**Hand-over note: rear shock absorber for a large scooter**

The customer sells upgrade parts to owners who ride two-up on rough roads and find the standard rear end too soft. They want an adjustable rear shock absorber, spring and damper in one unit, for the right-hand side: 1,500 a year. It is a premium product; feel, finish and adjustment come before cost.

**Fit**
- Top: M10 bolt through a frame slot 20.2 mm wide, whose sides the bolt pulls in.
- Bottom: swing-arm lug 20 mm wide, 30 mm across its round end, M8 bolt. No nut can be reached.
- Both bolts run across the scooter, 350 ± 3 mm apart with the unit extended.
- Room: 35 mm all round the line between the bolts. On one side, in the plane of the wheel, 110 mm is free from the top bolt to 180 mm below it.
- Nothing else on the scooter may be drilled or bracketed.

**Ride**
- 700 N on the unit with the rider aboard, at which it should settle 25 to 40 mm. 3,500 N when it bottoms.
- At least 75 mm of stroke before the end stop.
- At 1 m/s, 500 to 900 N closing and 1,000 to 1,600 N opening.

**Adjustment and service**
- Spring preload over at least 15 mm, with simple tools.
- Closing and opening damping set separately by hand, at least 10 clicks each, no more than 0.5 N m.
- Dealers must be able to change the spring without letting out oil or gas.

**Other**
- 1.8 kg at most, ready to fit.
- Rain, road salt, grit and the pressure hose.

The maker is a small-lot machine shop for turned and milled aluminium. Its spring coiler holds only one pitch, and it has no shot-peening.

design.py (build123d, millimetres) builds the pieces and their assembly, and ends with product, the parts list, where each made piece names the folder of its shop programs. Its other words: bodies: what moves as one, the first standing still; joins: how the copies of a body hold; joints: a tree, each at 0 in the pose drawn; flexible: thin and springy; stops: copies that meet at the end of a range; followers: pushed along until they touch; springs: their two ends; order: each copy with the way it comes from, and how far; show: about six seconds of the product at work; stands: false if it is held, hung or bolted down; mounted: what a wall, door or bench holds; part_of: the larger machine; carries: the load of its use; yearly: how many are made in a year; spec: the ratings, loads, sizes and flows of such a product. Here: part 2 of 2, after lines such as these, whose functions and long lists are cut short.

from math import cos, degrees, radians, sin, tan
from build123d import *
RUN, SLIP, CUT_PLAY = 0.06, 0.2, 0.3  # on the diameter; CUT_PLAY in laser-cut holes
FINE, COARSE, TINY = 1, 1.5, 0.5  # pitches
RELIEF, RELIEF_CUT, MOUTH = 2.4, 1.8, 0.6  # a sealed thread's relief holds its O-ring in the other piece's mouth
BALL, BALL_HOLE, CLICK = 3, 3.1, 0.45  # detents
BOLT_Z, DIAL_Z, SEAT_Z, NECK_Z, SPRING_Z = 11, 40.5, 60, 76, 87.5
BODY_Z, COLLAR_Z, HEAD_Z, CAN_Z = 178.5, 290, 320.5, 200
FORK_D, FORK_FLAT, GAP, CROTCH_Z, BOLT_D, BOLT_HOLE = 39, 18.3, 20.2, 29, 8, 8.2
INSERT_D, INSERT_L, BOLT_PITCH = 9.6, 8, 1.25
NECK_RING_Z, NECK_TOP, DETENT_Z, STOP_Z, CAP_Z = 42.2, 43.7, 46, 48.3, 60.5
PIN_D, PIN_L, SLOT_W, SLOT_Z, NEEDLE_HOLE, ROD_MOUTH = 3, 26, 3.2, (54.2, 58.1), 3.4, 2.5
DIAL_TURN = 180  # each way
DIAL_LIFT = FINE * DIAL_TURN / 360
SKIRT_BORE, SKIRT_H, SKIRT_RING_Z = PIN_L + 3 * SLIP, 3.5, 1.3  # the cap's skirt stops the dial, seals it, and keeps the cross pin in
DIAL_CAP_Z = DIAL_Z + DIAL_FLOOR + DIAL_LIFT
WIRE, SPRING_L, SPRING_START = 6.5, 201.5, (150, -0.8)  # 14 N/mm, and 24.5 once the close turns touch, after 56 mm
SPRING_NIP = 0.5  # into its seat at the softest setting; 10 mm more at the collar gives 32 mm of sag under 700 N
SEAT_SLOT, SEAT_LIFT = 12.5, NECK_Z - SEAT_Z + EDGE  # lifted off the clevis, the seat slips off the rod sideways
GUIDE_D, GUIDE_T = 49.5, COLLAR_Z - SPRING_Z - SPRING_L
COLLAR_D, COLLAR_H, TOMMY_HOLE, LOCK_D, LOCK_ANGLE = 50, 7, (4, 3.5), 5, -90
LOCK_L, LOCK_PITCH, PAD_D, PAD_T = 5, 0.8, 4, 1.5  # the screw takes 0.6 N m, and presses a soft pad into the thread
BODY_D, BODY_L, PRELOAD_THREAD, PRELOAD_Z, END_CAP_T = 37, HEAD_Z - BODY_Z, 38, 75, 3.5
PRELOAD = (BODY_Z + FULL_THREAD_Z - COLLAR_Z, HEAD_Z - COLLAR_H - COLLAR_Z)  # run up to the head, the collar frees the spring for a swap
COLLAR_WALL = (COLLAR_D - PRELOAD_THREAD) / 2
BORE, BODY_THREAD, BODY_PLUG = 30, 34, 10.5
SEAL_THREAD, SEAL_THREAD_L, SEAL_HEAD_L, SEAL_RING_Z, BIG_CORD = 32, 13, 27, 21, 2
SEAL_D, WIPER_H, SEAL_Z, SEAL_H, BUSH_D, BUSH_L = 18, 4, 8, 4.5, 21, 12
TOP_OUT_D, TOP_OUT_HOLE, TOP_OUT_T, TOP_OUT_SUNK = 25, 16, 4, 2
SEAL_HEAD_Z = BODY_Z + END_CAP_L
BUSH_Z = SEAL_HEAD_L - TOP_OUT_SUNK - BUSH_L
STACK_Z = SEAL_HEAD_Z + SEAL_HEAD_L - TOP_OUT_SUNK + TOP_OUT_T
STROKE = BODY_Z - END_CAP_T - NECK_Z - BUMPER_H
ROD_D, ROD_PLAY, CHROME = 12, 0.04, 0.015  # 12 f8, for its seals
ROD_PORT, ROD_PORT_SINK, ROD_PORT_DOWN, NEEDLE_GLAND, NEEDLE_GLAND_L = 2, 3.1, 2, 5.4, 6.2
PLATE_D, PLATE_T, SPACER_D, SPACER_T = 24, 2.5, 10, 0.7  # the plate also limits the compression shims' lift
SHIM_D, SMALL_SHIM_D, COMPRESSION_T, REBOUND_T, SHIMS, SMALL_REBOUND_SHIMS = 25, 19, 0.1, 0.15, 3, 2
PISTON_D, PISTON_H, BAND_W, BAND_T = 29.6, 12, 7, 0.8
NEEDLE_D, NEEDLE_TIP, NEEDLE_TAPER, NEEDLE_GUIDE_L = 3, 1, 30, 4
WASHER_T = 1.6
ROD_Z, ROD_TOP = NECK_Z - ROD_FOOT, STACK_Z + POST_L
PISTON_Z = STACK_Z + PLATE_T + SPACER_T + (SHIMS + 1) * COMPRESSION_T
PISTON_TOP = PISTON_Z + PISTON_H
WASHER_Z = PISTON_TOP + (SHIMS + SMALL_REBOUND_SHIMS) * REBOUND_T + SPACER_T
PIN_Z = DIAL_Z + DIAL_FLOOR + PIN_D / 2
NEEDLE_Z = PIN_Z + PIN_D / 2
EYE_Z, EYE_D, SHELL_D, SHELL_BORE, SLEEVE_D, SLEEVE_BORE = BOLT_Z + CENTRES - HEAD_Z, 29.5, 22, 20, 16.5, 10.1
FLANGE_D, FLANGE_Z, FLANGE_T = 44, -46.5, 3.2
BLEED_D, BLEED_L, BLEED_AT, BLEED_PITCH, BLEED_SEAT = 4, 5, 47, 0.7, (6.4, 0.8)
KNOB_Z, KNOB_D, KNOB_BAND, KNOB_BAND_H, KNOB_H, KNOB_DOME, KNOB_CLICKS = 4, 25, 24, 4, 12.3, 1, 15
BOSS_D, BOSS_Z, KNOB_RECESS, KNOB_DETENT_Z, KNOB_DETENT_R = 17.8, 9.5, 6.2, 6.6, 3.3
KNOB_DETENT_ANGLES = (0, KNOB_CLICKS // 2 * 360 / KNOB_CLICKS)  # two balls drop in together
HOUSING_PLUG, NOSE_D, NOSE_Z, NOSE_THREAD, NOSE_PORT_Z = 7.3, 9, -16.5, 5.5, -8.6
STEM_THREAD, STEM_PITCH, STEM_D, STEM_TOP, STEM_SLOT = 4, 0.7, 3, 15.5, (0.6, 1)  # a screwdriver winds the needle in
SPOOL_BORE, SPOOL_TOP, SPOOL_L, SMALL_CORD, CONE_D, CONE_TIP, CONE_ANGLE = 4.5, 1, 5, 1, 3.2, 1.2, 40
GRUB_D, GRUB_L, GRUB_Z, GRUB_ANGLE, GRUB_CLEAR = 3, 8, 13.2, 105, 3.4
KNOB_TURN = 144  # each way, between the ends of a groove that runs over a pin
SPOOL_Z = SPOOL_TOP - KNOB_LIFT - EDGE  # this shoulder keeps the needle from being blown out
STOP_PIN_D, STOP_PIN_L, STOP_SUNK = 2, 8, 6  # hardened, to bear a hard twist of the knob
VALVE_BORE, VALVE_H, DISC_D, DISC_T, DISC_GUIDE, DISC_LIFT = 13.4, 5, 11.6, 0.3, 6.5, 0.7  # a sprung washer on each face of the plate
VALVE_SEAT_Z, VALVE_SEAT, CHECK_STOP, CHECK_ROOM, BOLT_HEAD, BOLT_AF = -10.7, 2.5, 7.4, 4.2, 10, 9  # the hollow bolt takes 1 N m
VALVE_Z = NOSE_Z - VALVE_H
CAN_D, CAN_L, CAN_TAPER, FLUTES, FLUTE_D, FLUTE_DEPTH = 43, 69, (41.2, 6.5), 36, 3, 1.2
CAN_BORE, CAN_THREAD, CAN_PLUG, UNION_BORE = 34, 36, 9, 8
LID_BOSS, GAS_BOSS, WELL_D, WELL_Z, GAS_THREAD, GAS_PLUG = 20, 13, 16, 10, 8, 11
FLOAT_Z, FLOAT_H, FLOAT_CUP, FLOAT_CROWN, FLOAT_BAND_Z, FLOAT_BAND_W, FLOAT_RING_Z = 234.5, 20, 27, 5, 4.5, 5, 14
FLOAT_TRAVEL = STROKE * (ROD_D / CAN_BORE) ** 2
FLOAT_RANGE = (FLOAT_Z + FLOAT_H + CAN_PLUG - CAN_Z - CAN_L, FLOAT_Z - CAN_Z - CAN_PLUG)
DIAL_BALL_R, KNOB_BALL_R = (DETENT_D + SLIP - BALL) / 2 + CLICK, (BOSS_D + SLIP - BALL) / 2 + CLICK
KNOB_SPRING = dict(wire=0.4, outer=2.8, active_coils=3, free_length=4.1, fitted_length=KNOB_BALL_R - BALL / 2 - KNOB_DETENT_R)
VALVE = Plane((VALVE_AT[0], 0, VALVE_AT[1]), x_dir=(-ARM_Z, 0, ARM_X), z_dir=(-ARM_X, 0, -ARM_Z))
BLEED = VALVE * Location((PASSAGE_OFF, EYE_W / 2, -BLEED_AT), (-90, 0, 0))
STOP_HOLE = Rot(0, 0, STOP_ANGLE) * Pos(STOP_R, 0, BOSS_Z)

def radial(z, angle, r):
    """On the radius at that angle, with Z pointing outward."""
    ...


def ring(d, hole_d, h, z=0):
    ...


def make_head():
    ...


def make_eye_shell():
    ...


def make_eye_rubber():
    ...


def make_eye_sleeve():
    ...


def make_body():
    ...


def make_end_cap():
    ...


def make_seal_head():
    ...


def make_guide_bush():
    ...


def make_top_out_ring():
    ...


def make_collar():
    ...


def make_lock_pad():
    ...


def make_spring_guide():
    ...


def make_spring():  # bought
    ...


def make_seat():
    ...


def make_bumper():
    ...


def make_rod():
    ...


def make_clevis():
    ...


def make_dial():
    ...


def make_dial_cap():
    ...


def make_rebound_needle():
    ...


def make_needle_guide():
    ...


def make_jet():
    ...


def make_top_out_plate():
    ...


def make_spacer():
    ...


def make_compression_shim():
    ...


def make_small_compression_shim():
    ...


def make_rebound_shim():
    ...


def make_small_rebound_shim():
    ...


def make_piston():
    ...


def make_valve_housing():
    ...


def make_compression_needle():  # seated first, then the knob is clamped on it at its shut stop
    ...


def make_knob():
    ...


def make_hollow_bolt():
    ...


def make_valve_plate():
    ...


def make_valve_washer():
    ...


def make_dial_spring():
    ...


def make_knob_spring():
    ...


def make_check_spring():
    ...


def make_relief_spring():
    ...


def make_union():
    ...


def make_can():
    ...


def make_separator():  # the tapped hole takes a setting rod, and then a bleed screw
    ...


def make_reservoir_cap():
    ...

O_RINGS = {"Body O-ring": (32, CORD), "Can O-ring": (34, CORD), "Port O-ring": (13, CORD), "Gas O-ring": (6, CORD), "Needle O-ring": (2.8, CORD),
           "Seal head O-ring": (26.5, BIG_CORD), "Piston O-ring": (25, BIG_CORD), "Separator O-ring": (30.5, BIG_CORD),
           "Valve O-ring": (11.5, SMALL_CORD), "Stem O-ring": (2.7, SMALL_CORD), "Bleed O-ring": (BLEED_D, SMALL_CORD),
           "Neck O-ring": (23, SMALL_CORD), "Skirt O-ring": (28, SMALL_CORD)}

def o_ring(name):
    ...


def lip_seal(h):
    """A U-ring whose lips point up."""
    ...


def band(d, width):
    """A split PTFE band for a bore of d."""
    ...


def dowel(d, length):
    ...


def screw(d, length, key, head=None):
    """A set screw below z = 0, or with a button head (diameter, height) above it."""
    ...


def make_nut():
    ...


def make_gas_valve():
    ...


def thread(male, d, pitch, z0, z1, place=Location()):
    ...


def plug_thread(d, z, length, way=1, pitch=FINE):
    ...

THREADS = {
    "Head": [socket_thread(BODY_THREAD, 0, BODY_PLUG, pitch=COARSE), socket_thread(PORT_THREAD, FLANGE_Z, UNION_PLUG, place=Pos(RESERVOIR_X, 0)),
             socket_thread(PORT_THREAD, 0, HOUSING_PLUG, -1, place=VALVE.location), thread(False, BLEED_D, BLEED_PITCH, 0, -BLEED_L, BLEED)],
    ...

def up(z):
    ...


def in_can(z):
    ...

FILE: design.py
def in_valve(z):
    return up(HEAD_Z) * VALVE.location * up(z)


EYE = up(HEAD_Z + EYE_Z) * Rot(90, 0, 0)
LOCK = radial(COLLAR_Z + COLLAR_H / 2, LOCK_ANGLE, PRELOAD_THREAD / 2)

BLEEDS = [up(HEAD_Z) * BLEED, in_can(FLOAT_Z + FLOAT_H - FLOAT_CROWN) * Rot(180, 0, 0)]
KNOB_DETENTS = {name: in_valve(0) * radial(KNOB_DETENT_Z, angle, KNOB_DETENT_R) for name, angle in zip(("knob click", "second knob click"), KNOB_DETENT_ANGLES)}

if __name__ == "__main__":
    ball, spacer, valve_washer, knob_spring = Sphere(BALL / 2), make_spacer(), make_valve_washer(), make_knob_spring()
    compression_shim, rebound_shim, small_rebound_shim = make_compression_shim(), make_rebound_shim(), make_small_rebound_shim()
    assembly = Compound(children=[
        up(HEAD_Z) * make_head(),  # Head-1
        EYE * make_eye_shell(),  # Eye shell-1
        EYE * make_eye_rubber(),  # Eye rubber-1
        EYE * make_eye_sleeve(),  # Eye sleeve-1
        *[place * screw(BLEED_D, BLEED_L, 2.5, (7.6, 2.2)) for place in BLEEDS],  # Bleed screw
        *[place * up(-BLEED_SEAT[1] / 2) * o_ring("Bleed O-ring") for place in BLEEDS],  # Bleed O-ring
        up(BODY_Z) * make_body(),  # Body-1
        up(HEAD_Z + RELIEF / 2) * o_ring("Body O-ring"),  # Body O-ring-1
        up(BODY_Z) * make_end_cap(),  # End cap-1
        up(SEAL_HEAD_Z) * make_seal_head(),  # Seal head-1
        up(SEAL_HEAD_Z + SEAL_RING_Z) * o_ring("Seal head O-ring"),  # Seal head O-ring-1
        up(SEAL_HEAD_Z + WIPER_H) * Rot(180, 0, 0) * lip_seal(WIPER_H),  # Wiper-1
        up(SEAL_HEAD_Z + SEAL_Z) * lip_seal(SEAL_H),  # Rod seal-1
        up(SEAL_HEAD_Z + BUSH_Z) * make_guide_bush(),  # Guide bush-1

        up(STACK_Z - TOP_OUT_T) * make_top_out_ring(),  # Top-out ring-1
        up(COLLAR_Z) * make_collar(),  # Collar-1
        LOCK * make_lock_pad(),  # Lock pad-1
        LOCK * up(PAD_T + LOCK_L) * screw(LOCK_D, LOCK_L, 2.5),  # Lock screw-1
        up(COLLAR_Z - GUIDE_T) * make_spring_guide(),  # Spring guide-1
        up(SPRING_Z - SPRING_NIP) * make_spring(),  # Spring-1
        up(SEAT_Z) * make_seat(),  # Seat-1
        up(NECK_Z) * make_bumper(),  # Bumper-1
        up(ROD_Z) * make_rod(),  # Rod-1
        up(STACK_Z) * make_top_out_plate(),  # Top-out plate-1
        *[up(z) * spacer for z in (STACK_Z + PLATE_T, WASHER_Z - SPACER_T)],  # Spacer
        up(STACK_Z + PLATE_T + SPACER_T) * make_small_compression_shim(),  # Small compression shim-1
        *[up(PISTON_Z + (k - SHIMS) * COMPRESSION_T) * compression_shim for k in range(SHIMS)],  # Compression shim
        *[up(PISTON_TOP + k * REBOUND_T) * rebound_shim for k in range(SHIMS)],  # Rebound shim
        *[up(PISTON_TOP + (SHIMS + k) * REBOUND_T) * small_rebound_shim for k in range(SMALL_REBOUND_SHIMS)],  # Small rebound shim
        up(PISTON_Z) * make_piston(),  # Piston-1
        up(PISTON_Z + PISTON_H / 2) * o_ring("Piston O-ring"),  # Piston O-ring-1
        up(PISTON_Z + PISTON_H / 2) * band(BORE, BAND_W),  # Piston band-1
        up(WASHER_Z) * ring(16, 8.4, WASHER_T),  # Washer-1
        up(WASHER_Z + WASHER_T) * make_nut(),  # Nut-1
        up(ROD_TOP) * make_jet(),  # Jet-1
        up(NEEDLE_Z) * make_rebound_needle(),  # Rebound needle-1
        up(ROD_Z + (NEEDLE_GUIDE_L + NEEDLE_GLAND_L) / 2) * o_ring("Needle O-ring"),  # Needle O-ring-1
        up(ROD_Z) * make_needle_guide(),  # Needle guide-1
        up(0) * make_clevis(),  # Clevis-1
        radial(BOLT_Z, -90, GAP / 2) * ring(INSERT_D, BOLT_D, INSERT_L),  # Thread insert-1
        up(DIAL_Z) * make_dial(),  # Dial-1
        up(NECK_RING_Z) * o_ring("Neck O-ring"),  # Neck O-ring-1
        up(DIAL_CAP_Z) * make_dial_cap(),  # Dial cap-1
        up(DIAL_CAP_Z + SKIRT_RING_Z) * o_ring("Skirt O-ring"),  # Skirt O-ring-1
        radial(PIN_Z, 90, -PIN_L / 2) * dowel(PIN_D, PIN_L),  # Cross pin-1
        radial(DETENT_Z, 90, BALL / 2 - DIAL_BALL_R) * make_dial_spring(),  # Dial spring-1
        *[Pos(0, y, DETENT_Z) * ball for y in (-DIAL_BALL_R, DIAL_BALL_R)],  # Ball
        *[place * up(KNOB_BALL_R - KNOB_DETENT_R) * ball for place in KNOB_DETENTS.values()],  # Ball
        *[place * knob_spring for place in KNOB_DETENTS.values()],  # Knob spring
        in_valve(0) * make_valve_housing(),  # Valve housing-1
        *[place * o_ring("Port O-ring") for place in (in_valve(-RELIEF / 2), in_can(HEAD_Z + FLANGE_Z + RELIEF / 2))],  # Port O-ring
        in_valve(0) * make_compression_needle(),  # Compression needle-1
        in_valve(SPOOL_Z - SPOOL_L / 2) * o_ring("Stem O-ring"),  # Stem O-ring-1
        in_valve(KNOB_Z) * make_knob(),  # Knob-1
        in_valve(0) * radial(GRUB_Z, GRUB_ANGLE, (STEM_D - RUN) / 2 + GRUB_L) * screw(GRUB_D, GRUB_L, 1.5),  # Knob screw-1
        in_valve(-STOP_SUNK) * STOP_HOLE * dowel(STOP_PIN_D, STOP_PIN_L),  # Stop pin-1
        in_valve(NOSE_Z + DISC_T) * make_relief_spring(),  # Relief spring-1
        in_valve(VALVE_Z) * make_valve_plate(),  # Valve plate-1
        in_valve(VALVE_Z + VALVE_H / 2) * o_ring("Valve O-ring"),  # Valve O-ring-1
        *[in_valve(z) * valve_washer for z in (VALVE_Z - DISC_T, NOSE_Z)],  # Valve washer
        in_valve(VALVE_Z - CHECK_ROOM) * make_check_spring(),  # Check spring-1
        in_valve(VALVE_Z) * make_hollow_bolt(),  # Hollow bolt-1
        in_can(CAN_Z + CAN_L) * make_union(),  # Union-1
        in_can(CAN_Z) * make_can(),  # Can-1
        *[in_can(z) * o_ring("Can O-ring") for z in (CAN_Z + CAN_L - RELIEF / 2, CAN_Z + RELIEF / 2)],  # Can O-ring
        in_can(FLOAT_Z) * make_separator(),  # Separator-1
        in_can(FLOAT_Z + FLOAT_RING_Z) * o_ring("Separator O-ring"),  # Separator O-ring-1
        in_can(FLOAT_Z + FLOAT_BAND_Z) * band(CAN_BORE, FLOAT_BAND_W),  # Separator band-1
        in_can(CAN_Z) * make_reservoir_cap(),  # Reservoir cap-1
        in_can(CAN_Z + WELL_Z) * make_gas_valve(),  # Gas valve-1
        in_can(CAN_Z + WELL_Z + RELIEF / 2) * o_ring("Gas O-ring"),  # Gas O-ring-1
    ])

ALUMINIUM, STEEL, STAINLESS, BRASS, SPRING_STEEL = "aluminium 6061-T6", "free-cutting steel 11SMnPb30", "stainless steel 303", "brass C360", "spring steel"
RED, BLACK = "#a3141c anodised aluminium", "#1b1e20 anodised aluminium"
MADE = {
    **dict.fromkeys(["Head", "Collar", "Reservoir cap"], (ALUMINIUM, RED)),
    **dict.fromkeys(["Body", "End cap", "Seat", "Clevis", "Dial", "Dial cap", "Valve housing", "Knob", "Union"], (ALUMINIUM, BLACK)),
    **dict.fromkeys(["Seal head", "Valve plate", "Separator"], (ALUMINIUM, "aluminium")), "Piston": ("aluminium 7075-T6", "aluminium"),
    **dict.fromkeys(["Compression shim", "Small compression shim", "Rebound shim", "Small rebound shim", "Spacer", "Valve washer"], (SPRING_STEEL, "steel")),
    **dict.fromkeys(["Dial spring", "Knob spring", "Check spring", "Relief spring"], ("stainless steel 304", "stainless steel")),
    **dict.fromkeys(["Rebound needle", "Compression needle"], (STAINLESS, "stainless steel")),
    **dict.fromkeys(["Jet", "Needle guide"], (BRASS, "brass")),
    "Can": ("aluminium 6063-T6", RED), "Rod": ("steel C45", "chrome"),
    "Eye shell": (STEEL, "zinc steel"), "Eye rubber": ("rubber NR", "black rubber"),
    "Eye sleeve": (STEEL, "blackened steel"),  # black zinc
    "Hollow bolt": (STEEL, "steel"), "Top-out plate": ("structural steel S355", "steel"), "Top-out ring": ("rubber NBR", "black rubber"),
    "Guide bush": ("phosphor bronze", "bronze"), "Spring guide": ("acetal (POM)", "black plastic"), "Bumper": ("rubber NBR", "dark grey rubber"),
    "Lock pad": ("acetal (POM)", "white plastic"),
}


def put(*copies, way=(0, 0, 1), travel=40):
    """Steps that bring these in one after another, from the same side."""
    return [{"put": [copy if copy[0] == "@" or copy[-1].isdigit() else copy + "-1"], "from": way, "travel": travel} for copy in copies]


def group(name, first, *steps):
    return {"group": name, "steps": [{"put": put(first)[0]["put"]}, *[step for some in steps for step in some]]}


def joint(name, kind, on, at, axis, limits, **more):
    return {"name": name, "type": kind, "on": on, "moves": name, "at": at, "axis": axis, "range": limits, **more}


UP, DOWN, FRONT, BACK, OUT, IN = (0, 0, 1), (0, 0, -1), (0, -1, 0), (0, 1, 0), VALVE.z_dir, -VALVE.z_dir
LOWER_STACK = ["Top-out plate-1", "Spacer-1", "Small compression shim-1", *[f"Compression shim-{k + 1}" for k in range(SHIMS)], "Piston-1"]
UPPER_STACK = [*[f"Rebound shim-{k + 1}" for k in range(SHIMS)], *[f"Small rebound shim-{k + 1}" for k in range(SMALL_REBOUND_SHIMS)],
               "Spacer-2", "Washer-1", "Nut-1", "Jet-1"]

product = {
    "name": "Coilover shock absorber with piggyback reservoir",
    "yearly": 1500,
    "pieces": {
        **{name: {"folder": name.lower().replace(" ", "_").replace("-", "_"), "material": material, "finish": finish, "threads": THREADS.get(name, [])}
           for name, (material, finish) in MADE.items()},
        **{name: {"bought": f"ORING {inside:g}x{cord:g}", "material": "rubber NBR"} for name, (inside, cord) in O_RINGS.items()},
        "Ball": {"bought": "BALL 3", "material": "stainless steel 420", "finish": "stainless steel"},
        **{name: {"bought": size, "material": "stainless steel 304", "finish": "stainless steel"} for name, size in (
            ("Cross pin", "ISO2338 3x26"), ("Lock screw", "ISO4026 M5x5"), ("Knob screw", "ISO4026 M3x8"), ("Bleed screw", "ISO7380 M4x5"))},
        "Stop pin": {"bought": "hardened dowel pin ISO 8734 2 x 8", "material": "stainless steel 420", "finish": "stainless steel"},
        "Washer": {"bought": "ISO7089 M8"},
        "Nut": {"bought": "ISO10511 M8x1"},
        "Spring": {"bought": "two-pitch spring 6.5 x 50 x 202, chrome-silicon, shot-peened and preset, ends milled flat",
                   "material": SPRING_STEEL, "finish": "#d42a14 paint"},
        "Rod seal": {"bought": "hydraulic U-ring 12 x 18 x 4.5", "material": "rubber NBR", "finish": "black rubber"},
        "Wiper": {"bought": "rod wiper 12 x 18 x 4", "material": "rubber NBR", "finish": "black rubber"},
        "Piston band": {"bought": "filled PTFE piston band 30 x 7 x 0.8", "material": "PTFE", "finish": "brown plastic", "flexible": True},
        "Separator band": {"bought": "filled PTFE guide band 34 x 5 x 0.8", "material": "PTFE", "finish": "brown plastic", "flexible": True},
        "Thread insert": {"bought": "wire thread insert M8 x 8 (1 d)", "material": "stainless steel 304", "finish": "stainless steel",
                          "threads": [thread(True, INSERT_D, BOLT_PITCH, 0, INSERT_L), thread(False, BOLT_D, BOLT_PITCH, 0, INSERT_L)]},
        "Gas valve": {"bought": "nitrogen charging valve M8x1, 35 bar", "material": BRASS, "finish": "nickel", "grams": 7, "threads": [plug_thread(GAS_THREAD, 0, GAS_PLUG)]},
    },
    "bodies": {
        "frame": ["Head-1"],  # it rocks a few degrees on the eye's rubber
        "stroke": ["Rod-1", *LOWER_STACK, *UPPER_STACK, "Piston O-ring-1", "Piston band-1", "Needle O-ring-1", "Needle guide-1",
                   "Clevis-1", "Thread insert-1", "Dial cap-1", "Neck O-ring-1", "Skirt O-ring-1", "Dial spring-1", "Seat-1", "Bumper-1"],
        "preload": ["Collar-1", "Lock pad-1", "Spring guide-1", "Spring-1"],  # guide and spring rise with the collar, but slip as it turns
        "lock": ["Lock screw-1"],
        "rebound": ["Dial-1"], "pin": ["Cross pin-1"], "needle": ["Rebound needle-1"], "front click": ["Ball-1"], "back click": ["Ball-2"],
        "compression": ["Knob-1", "Knob screw-1", "Compression needle-1", "Stem O-ring-1"], "knob click": ["Ball-3"], "second knob click": ["Ball-4"],
        "check": ["Valve washer-1"], "relief": ["Valve washer-2"],
        "separator": ["Separator-1", "Separator O-ring-1", "Separator band-1", "Bleed screw-2", "Bleed O-ring-2"],
    },
    "joins": [
        ["Eye shell-1", "Head-1", "press"], ["Eye rubber-1", "Eye shell-1", "overmould"], ["Eye rubber-1", "Eye sleeve-1", "overmould"],
        ["End cap-1", "Body-1", "press"], ["Guide bush-1", "Seal head-1", "press"], ["Top-out ring-1", "Seal head-1", "press"],
        ["Needle guide-1", "Rod-1", "press"], ["Bumper-1", "Rod-1", "press"],
        ["Thread insert-1", "Clevis-1", "press"],  # it is wound in, and springs out against its thread
        *[[f"{a}-1", f"{b}-1", "glue"] for a, b in (  # threadlocker; the knob's screw gets it too, and is tightened before it cures
            ("Rod", "Clevis"), ("Dial cap", "Clevis"), ("Jet", "Rod"), ("Hollow bolt", "Valve housing"),
            ("Body", "Head"), ("Valve housing", "Head"), ("Union", "Head"), ("Union", "Can"), ("Seal head", "Body"), ("Reservoir cap", "Can"))],
    ],
    "joints": [
        # the bumper gives some 5 mm more, and the rod can be turned to line up the clevis
        joint("stroke", "slide", "frame", (0, 0, STACK_Z), UP, (0, STROKE)),
        joint("preload", "screw", "frame", (0, 0, COLLAR_Z), UP, [360 * mm / COARSE for mm in PRELOAD], pitch=COARSE,
              after={"lock": 180}, holds_by=["Lock pad-1", "Body-1"]),
        joint("lock", "screw", "preload", LOCK.position, FRONT, (0, 360 * (COLLAR_WALL - PAD_T) / LOCK_PITCH), pitch=LOCK_PITCH, comes_out=True),
        joint("rebound", "screw", "stroke", (0, 0, DIAL_Z), UP, (-DIAL_TURN, DIAL_TURN), pitch=FINE, holds_by=["Ball-1", "Dial-1"]),
        joint("pin", "slide", "stroke", (0, 0, PIN_Z), UP, (-DIAL_LIFT, DIAL_LIFT)),
        joint("needle", "slide", "stroke", (0, 0, NEEDLE_Z), UP, (-DIAL_LIFT, DIAL_LIFT)),
        joint("front click", "slide", "stroke", (0, -DIAL_BALL_R, DETENT_Z), FRONT, (-CLICK, 0)),
        joint("back click", "slide", "stroke", (0, DIAL_BALL_R, DETENT_Z), BACK, (-CLICK, 0)),
        joint("compression", "screw", "frame", in_valve(0).position, OUT, (-KNOB_TURN, KNOB_TURN), pitch=STEM_PITCH, holds_by=["Ball-3", "Knob-1"]),
        *[joint(name, "slide", "frame", place.position, Plane(place).z_dir, (-CLICK, 0)) for name, place in KNOB_DETENTS.items()],
        joint("check", "slide", "frame", in_valve(VALVE_Z).position, IN, (0, DISC_LIFT)),
        joint("relief", "slide", "frame", in_valve(NOSE_Z).position, OUT, (0, DISC_LIFT)),
        joint("separator", "slide", "frame", in_can(FLOAT_Z).position, DOWN, FLOAT_RANGE,
              holds_by=["Separator O-ring-1", "Can-1"]),  # the ring bears its weight; it floats between oil and gas
    ],
    "stops": [
        {"joint": "stroke", "at": 0, "between": ["Top-out plate-1", "Top-out ring-1"]},
        {"joint": "stroke", "at": STROKE, "between": ["Bumper-1", "End cap-1"]},
        {"joint": "preload", "at": 360 * PRELOAD[1] / COARSE, "between": ["Collar-1", "Head-1"]},
        {"joint": "rebound", "at": -DIAL_TURN, "between": ["Dial-1", "Clevis-1"]},
        {"joint": "rebound", "at": DIAL_TURN, "between": ["Dial-1", "Dial cap-1"]},
        {"joint": "needle", "at": DIAL_LIFT, "between": ["Rebound needle-1", "Jet-1"]},
        *[{"joint": "compression", "at": end, "between": ["Knob-1", "Stop pin-1"]} for end in (-KNOB_TURN, KNOB_TURN)],
        {"joint": "compression", "at": -KNOB_TURN, "between": ["Compression needle-1", "Hollow bolt-1"]},
        {"joint": "separator", "at": FLOAT_RANGE[0], "between": ["Separator-1", "Union-1"]},
        {"joint": "separator", "at": FLOAT_RANGE[1], "between": ["Separator-1", "Reservoir cap-1"]},
        {"joint": "check", "at": 0, "between": ["Valve washer-1", "Valve plate-1"]},
        {"joint": "check", "at": DISC_LIFT, "between": ["Valve washer-1", "Hollow bolt-1"]},
        {"joint": "relief", "at": 0, "between": ["Valve washer-2", "Valve plate-1"]},
        {"joint": "relief", "at": DISC_LIFT, "between": ["Valve washer-2", "Valve housing-1"]},
    ],
    "followers": [
        # oil pressure, not a spring, keeps needle and pin down on the dial
        {"joint": "pin", "between": ["Cross pin-1", "Dial-1"], "toward": -1},
        {"joint": "needle", "between": ["Rebound needle-1", "Cross pin-1"], "toward": -1},
        {"joint": "front click", "between": ["Ball-1", "Dial-1"], "toward": 1},
        {"joint": "back click", "between": ["Ball-2", "Dial-1"], "toward": 1},
        *[{"joint": name, "between": [f"Ball-{k + 3}", "Knob-1"], "toward": 1} for k, name in enumerate(KNOB_DETENTS)],
    ],
    "springs": [
        {"copy": "Spring-1", "from": ["stroke", (0, 0, SPRING_Z)], "to": ["preload", (0, 0, SPRING_Z + SPRING_L)]},
        {"copy": "Dial spring-1", "from": ["front click", (0, BALL / 2 - DIAL_BALL_R, DETENT_Z)], "to": ["back click", (0, DIAL_BALL_R - BALL / 2, DETENT_Z)]},
        *[{"copy": f"Knob spring-{k + 1}", "from": ["frame", place.position], "to": [name, (place * up(KNOB_SPRING["fitted_length"])).position]}
          for k, (name, place) in enumerate(KNOB_DETENTS.items())],
        {"copy": "Check spring-1", "from": ["frame", in_valve(VALVE_Z - CHECK_ROOM).position], "to": ["check", in_valve(VALVE_Z - DISC_T).position]},
        {"copy": "Relief spring-1", "from": ["relief", in_valve(NOSE_Z + DISC_T).position], "to": ["frame", in_valve(-HOUSING_PLUG).position]},
    ],

    "order": [
        *put("Head"),
        group("eye bush", "Eye sleeve", put("Eye rubber", "Eye shell", way=FRONT)),  # the rubber is moulded between the two
        *put("@eye bush", way=BACK),
        group("tube", "Body", put("Collar", "Body O-ring")), *put("@tube", "Spring guide", way=DOWN, travel=130),
        group("valve", "Hollow bolt", put("Check spring", "Valve washer-1", "Valve plate", "Valve O-ring", way=OUT)),
        group("stem", "Compression needle", put("Stem O-ring", way=IN)),
        group("adjuster", "Valve housing", put("Port O-ring-1", "@stem", "Relief spring", "Valve washer-2", "@valve", way=IN),
              put("Stop pin", way=OUT),
              *[put(f"Knob spring-{k + 1}", f"Ball-{k + 3}", way=Plane(place).z_dir) for k, place in enumerate(KNOB_DETENTS.values())]),
        *put("@adjuster", "Knob", way=OUT), *put("Knob screw", way=VALVE.x_dir.rotate(Axis((0, 0, 0), OUT), GRUB_ANGLE)),
        group("union", "Union", put("Port O-ring-2"), put("Can O-ring-1", way=DOWN)),
        group("float", "Separator", put("Separator O-ring"), put("Separator band", way=DOWN)),
        group("charger", "Gas valve", put("Gas O-ring")),
        group("lid", "Reservoir cap", put("Can O-ring-2"), put("@charger", way=DOWN)),
        *put("@union", "Can", way=DOWN),
        group("dial cap", "Dial cap", put("Skirt O-ring", way=DOWN)),
        group("fork", "Clevis", put("Neck O-ring"), put("Thread insert", "Dial spring", "Ball-1", way=FRONT), put("Ball-2", way=BACK), put("Dial"),
              [{"put": ["Cross pin-1"], "path": [(0, 0, SLOT_Z[1] - PIN_Z), (0, -40, 0)]}], put("@dial cap")),
        group("seals", "Seal head", put("Seal head O-ring", "Rod seal", "Guide bush", "Top-out ring"), put("Wiper", way=DOWN)),
        # the fork is tightened while the bare rod is held in a shaft clamp
        # the end cap rides on the rod, between bumper and seal head, until the seal head is tight, and is pressed in then
        group("piston rod", "Rod", put("Rebound needle", "Needle O-ring", "Needle guide", "@fork", way=DOWN, travel=190), put("Bumper", "End cap", travel=170),
              put("@seals", *LOWER_STACK, "Piston O-ring", "Piston band", *UPPER_STACK, travel=70)),
        # eye down, can and body are filled with oil through their open mouths; the separator is set to its depth, bled and shut
        *put("@float", "Bleed O-ring-2", "Bleed screw-2", "@lid", way=DOWN, travel=60),
        # the seal head drives the spare oil out at the head's bleed hole; then the gas goes in
        *put("@piston rod", way=DOWN, travel=130), *put("Bleed O-ring", "Bleed screw", way=BACK),
        # with the collar run up, the spring passes over the fork, and is slid up with the bumper while the seat goes in
        *put("Spring", way=DOWN, travel=300),
        {"put": ["Seat-1"], "path": [(0, 0, SEAT_LIFT), (0, -60, 0)]},
        *put("Lock pad", "Lock screw", way=FRONT),
    ],
    "show": [
        {"move": {"rebound": 90, "compression": -120}, "seconds": 1.2},
        {"move": {"stroke": STROKE, "separator": FLOAT_TRAVEL}, "seconds": 1},
        {"move": {"stroke": 0, "separator": 0}, "seconds": 1.6},
        {"move": {"stroke": STROKE / 2, "separator": FLOAT_TRAVEL / 2}, "seconds": 0.6},
        {"move": {"stroke": 0, "separator": 0}, "seconds": 1},
        {"move": {"rebound": 0, "compression": 0}, "seconds": 0.8},
    ],
    "carries": [{"on": ["Clevis-1"], "newtons": 700, "way": UP}],
    "spec": {
        "size": [125, 56.5, 376], "grams": 1500, "mates": [["Thread insert-1", "M8"]],
        "loads": [{"on": "Clevis-1", "newtons": 3500, "way": UP, "at": (0, 0, BOLT_Z)}, {"in": "Body-1", "bar": 60}, {"in": "Can-1", "bar": 30},
                  {"joint": "rebound", "newton_metres": 3}, {"joint": "compression", "newton_metres": 1.5}],
        "work": [{"drive": "rebound", "by": "finger", "out": "needle", "travel": 2 * DIAL_LIFT, "newtons": 7}],
        "flows": [
            {"of": "oil", "bar": 50, "in": (0, 0, ROD_TOP), "out": (ROD_D / 2 - 1, 0, STACK_Z - ROD_PORT_DOWN),
             "open": {"rebound": -DIAL_TURN}, "shut": {"rebound": DIAL_TURN}},
            {"of": "oil", "bar": 50, "in": in_valve(-BLEED_AT).position, "out": in_can(CAN_Z + CAN_L).position,
             "open": {"compression": KNOB_TURN}, "shut": {"compression": -KNOB_TURN}},
        ],
    },
    "stands": False, "mounted": ["Eye sleeve-1"], "part_of": "scooter rear suspension",  # the clevis is bolted to the swing arm
}
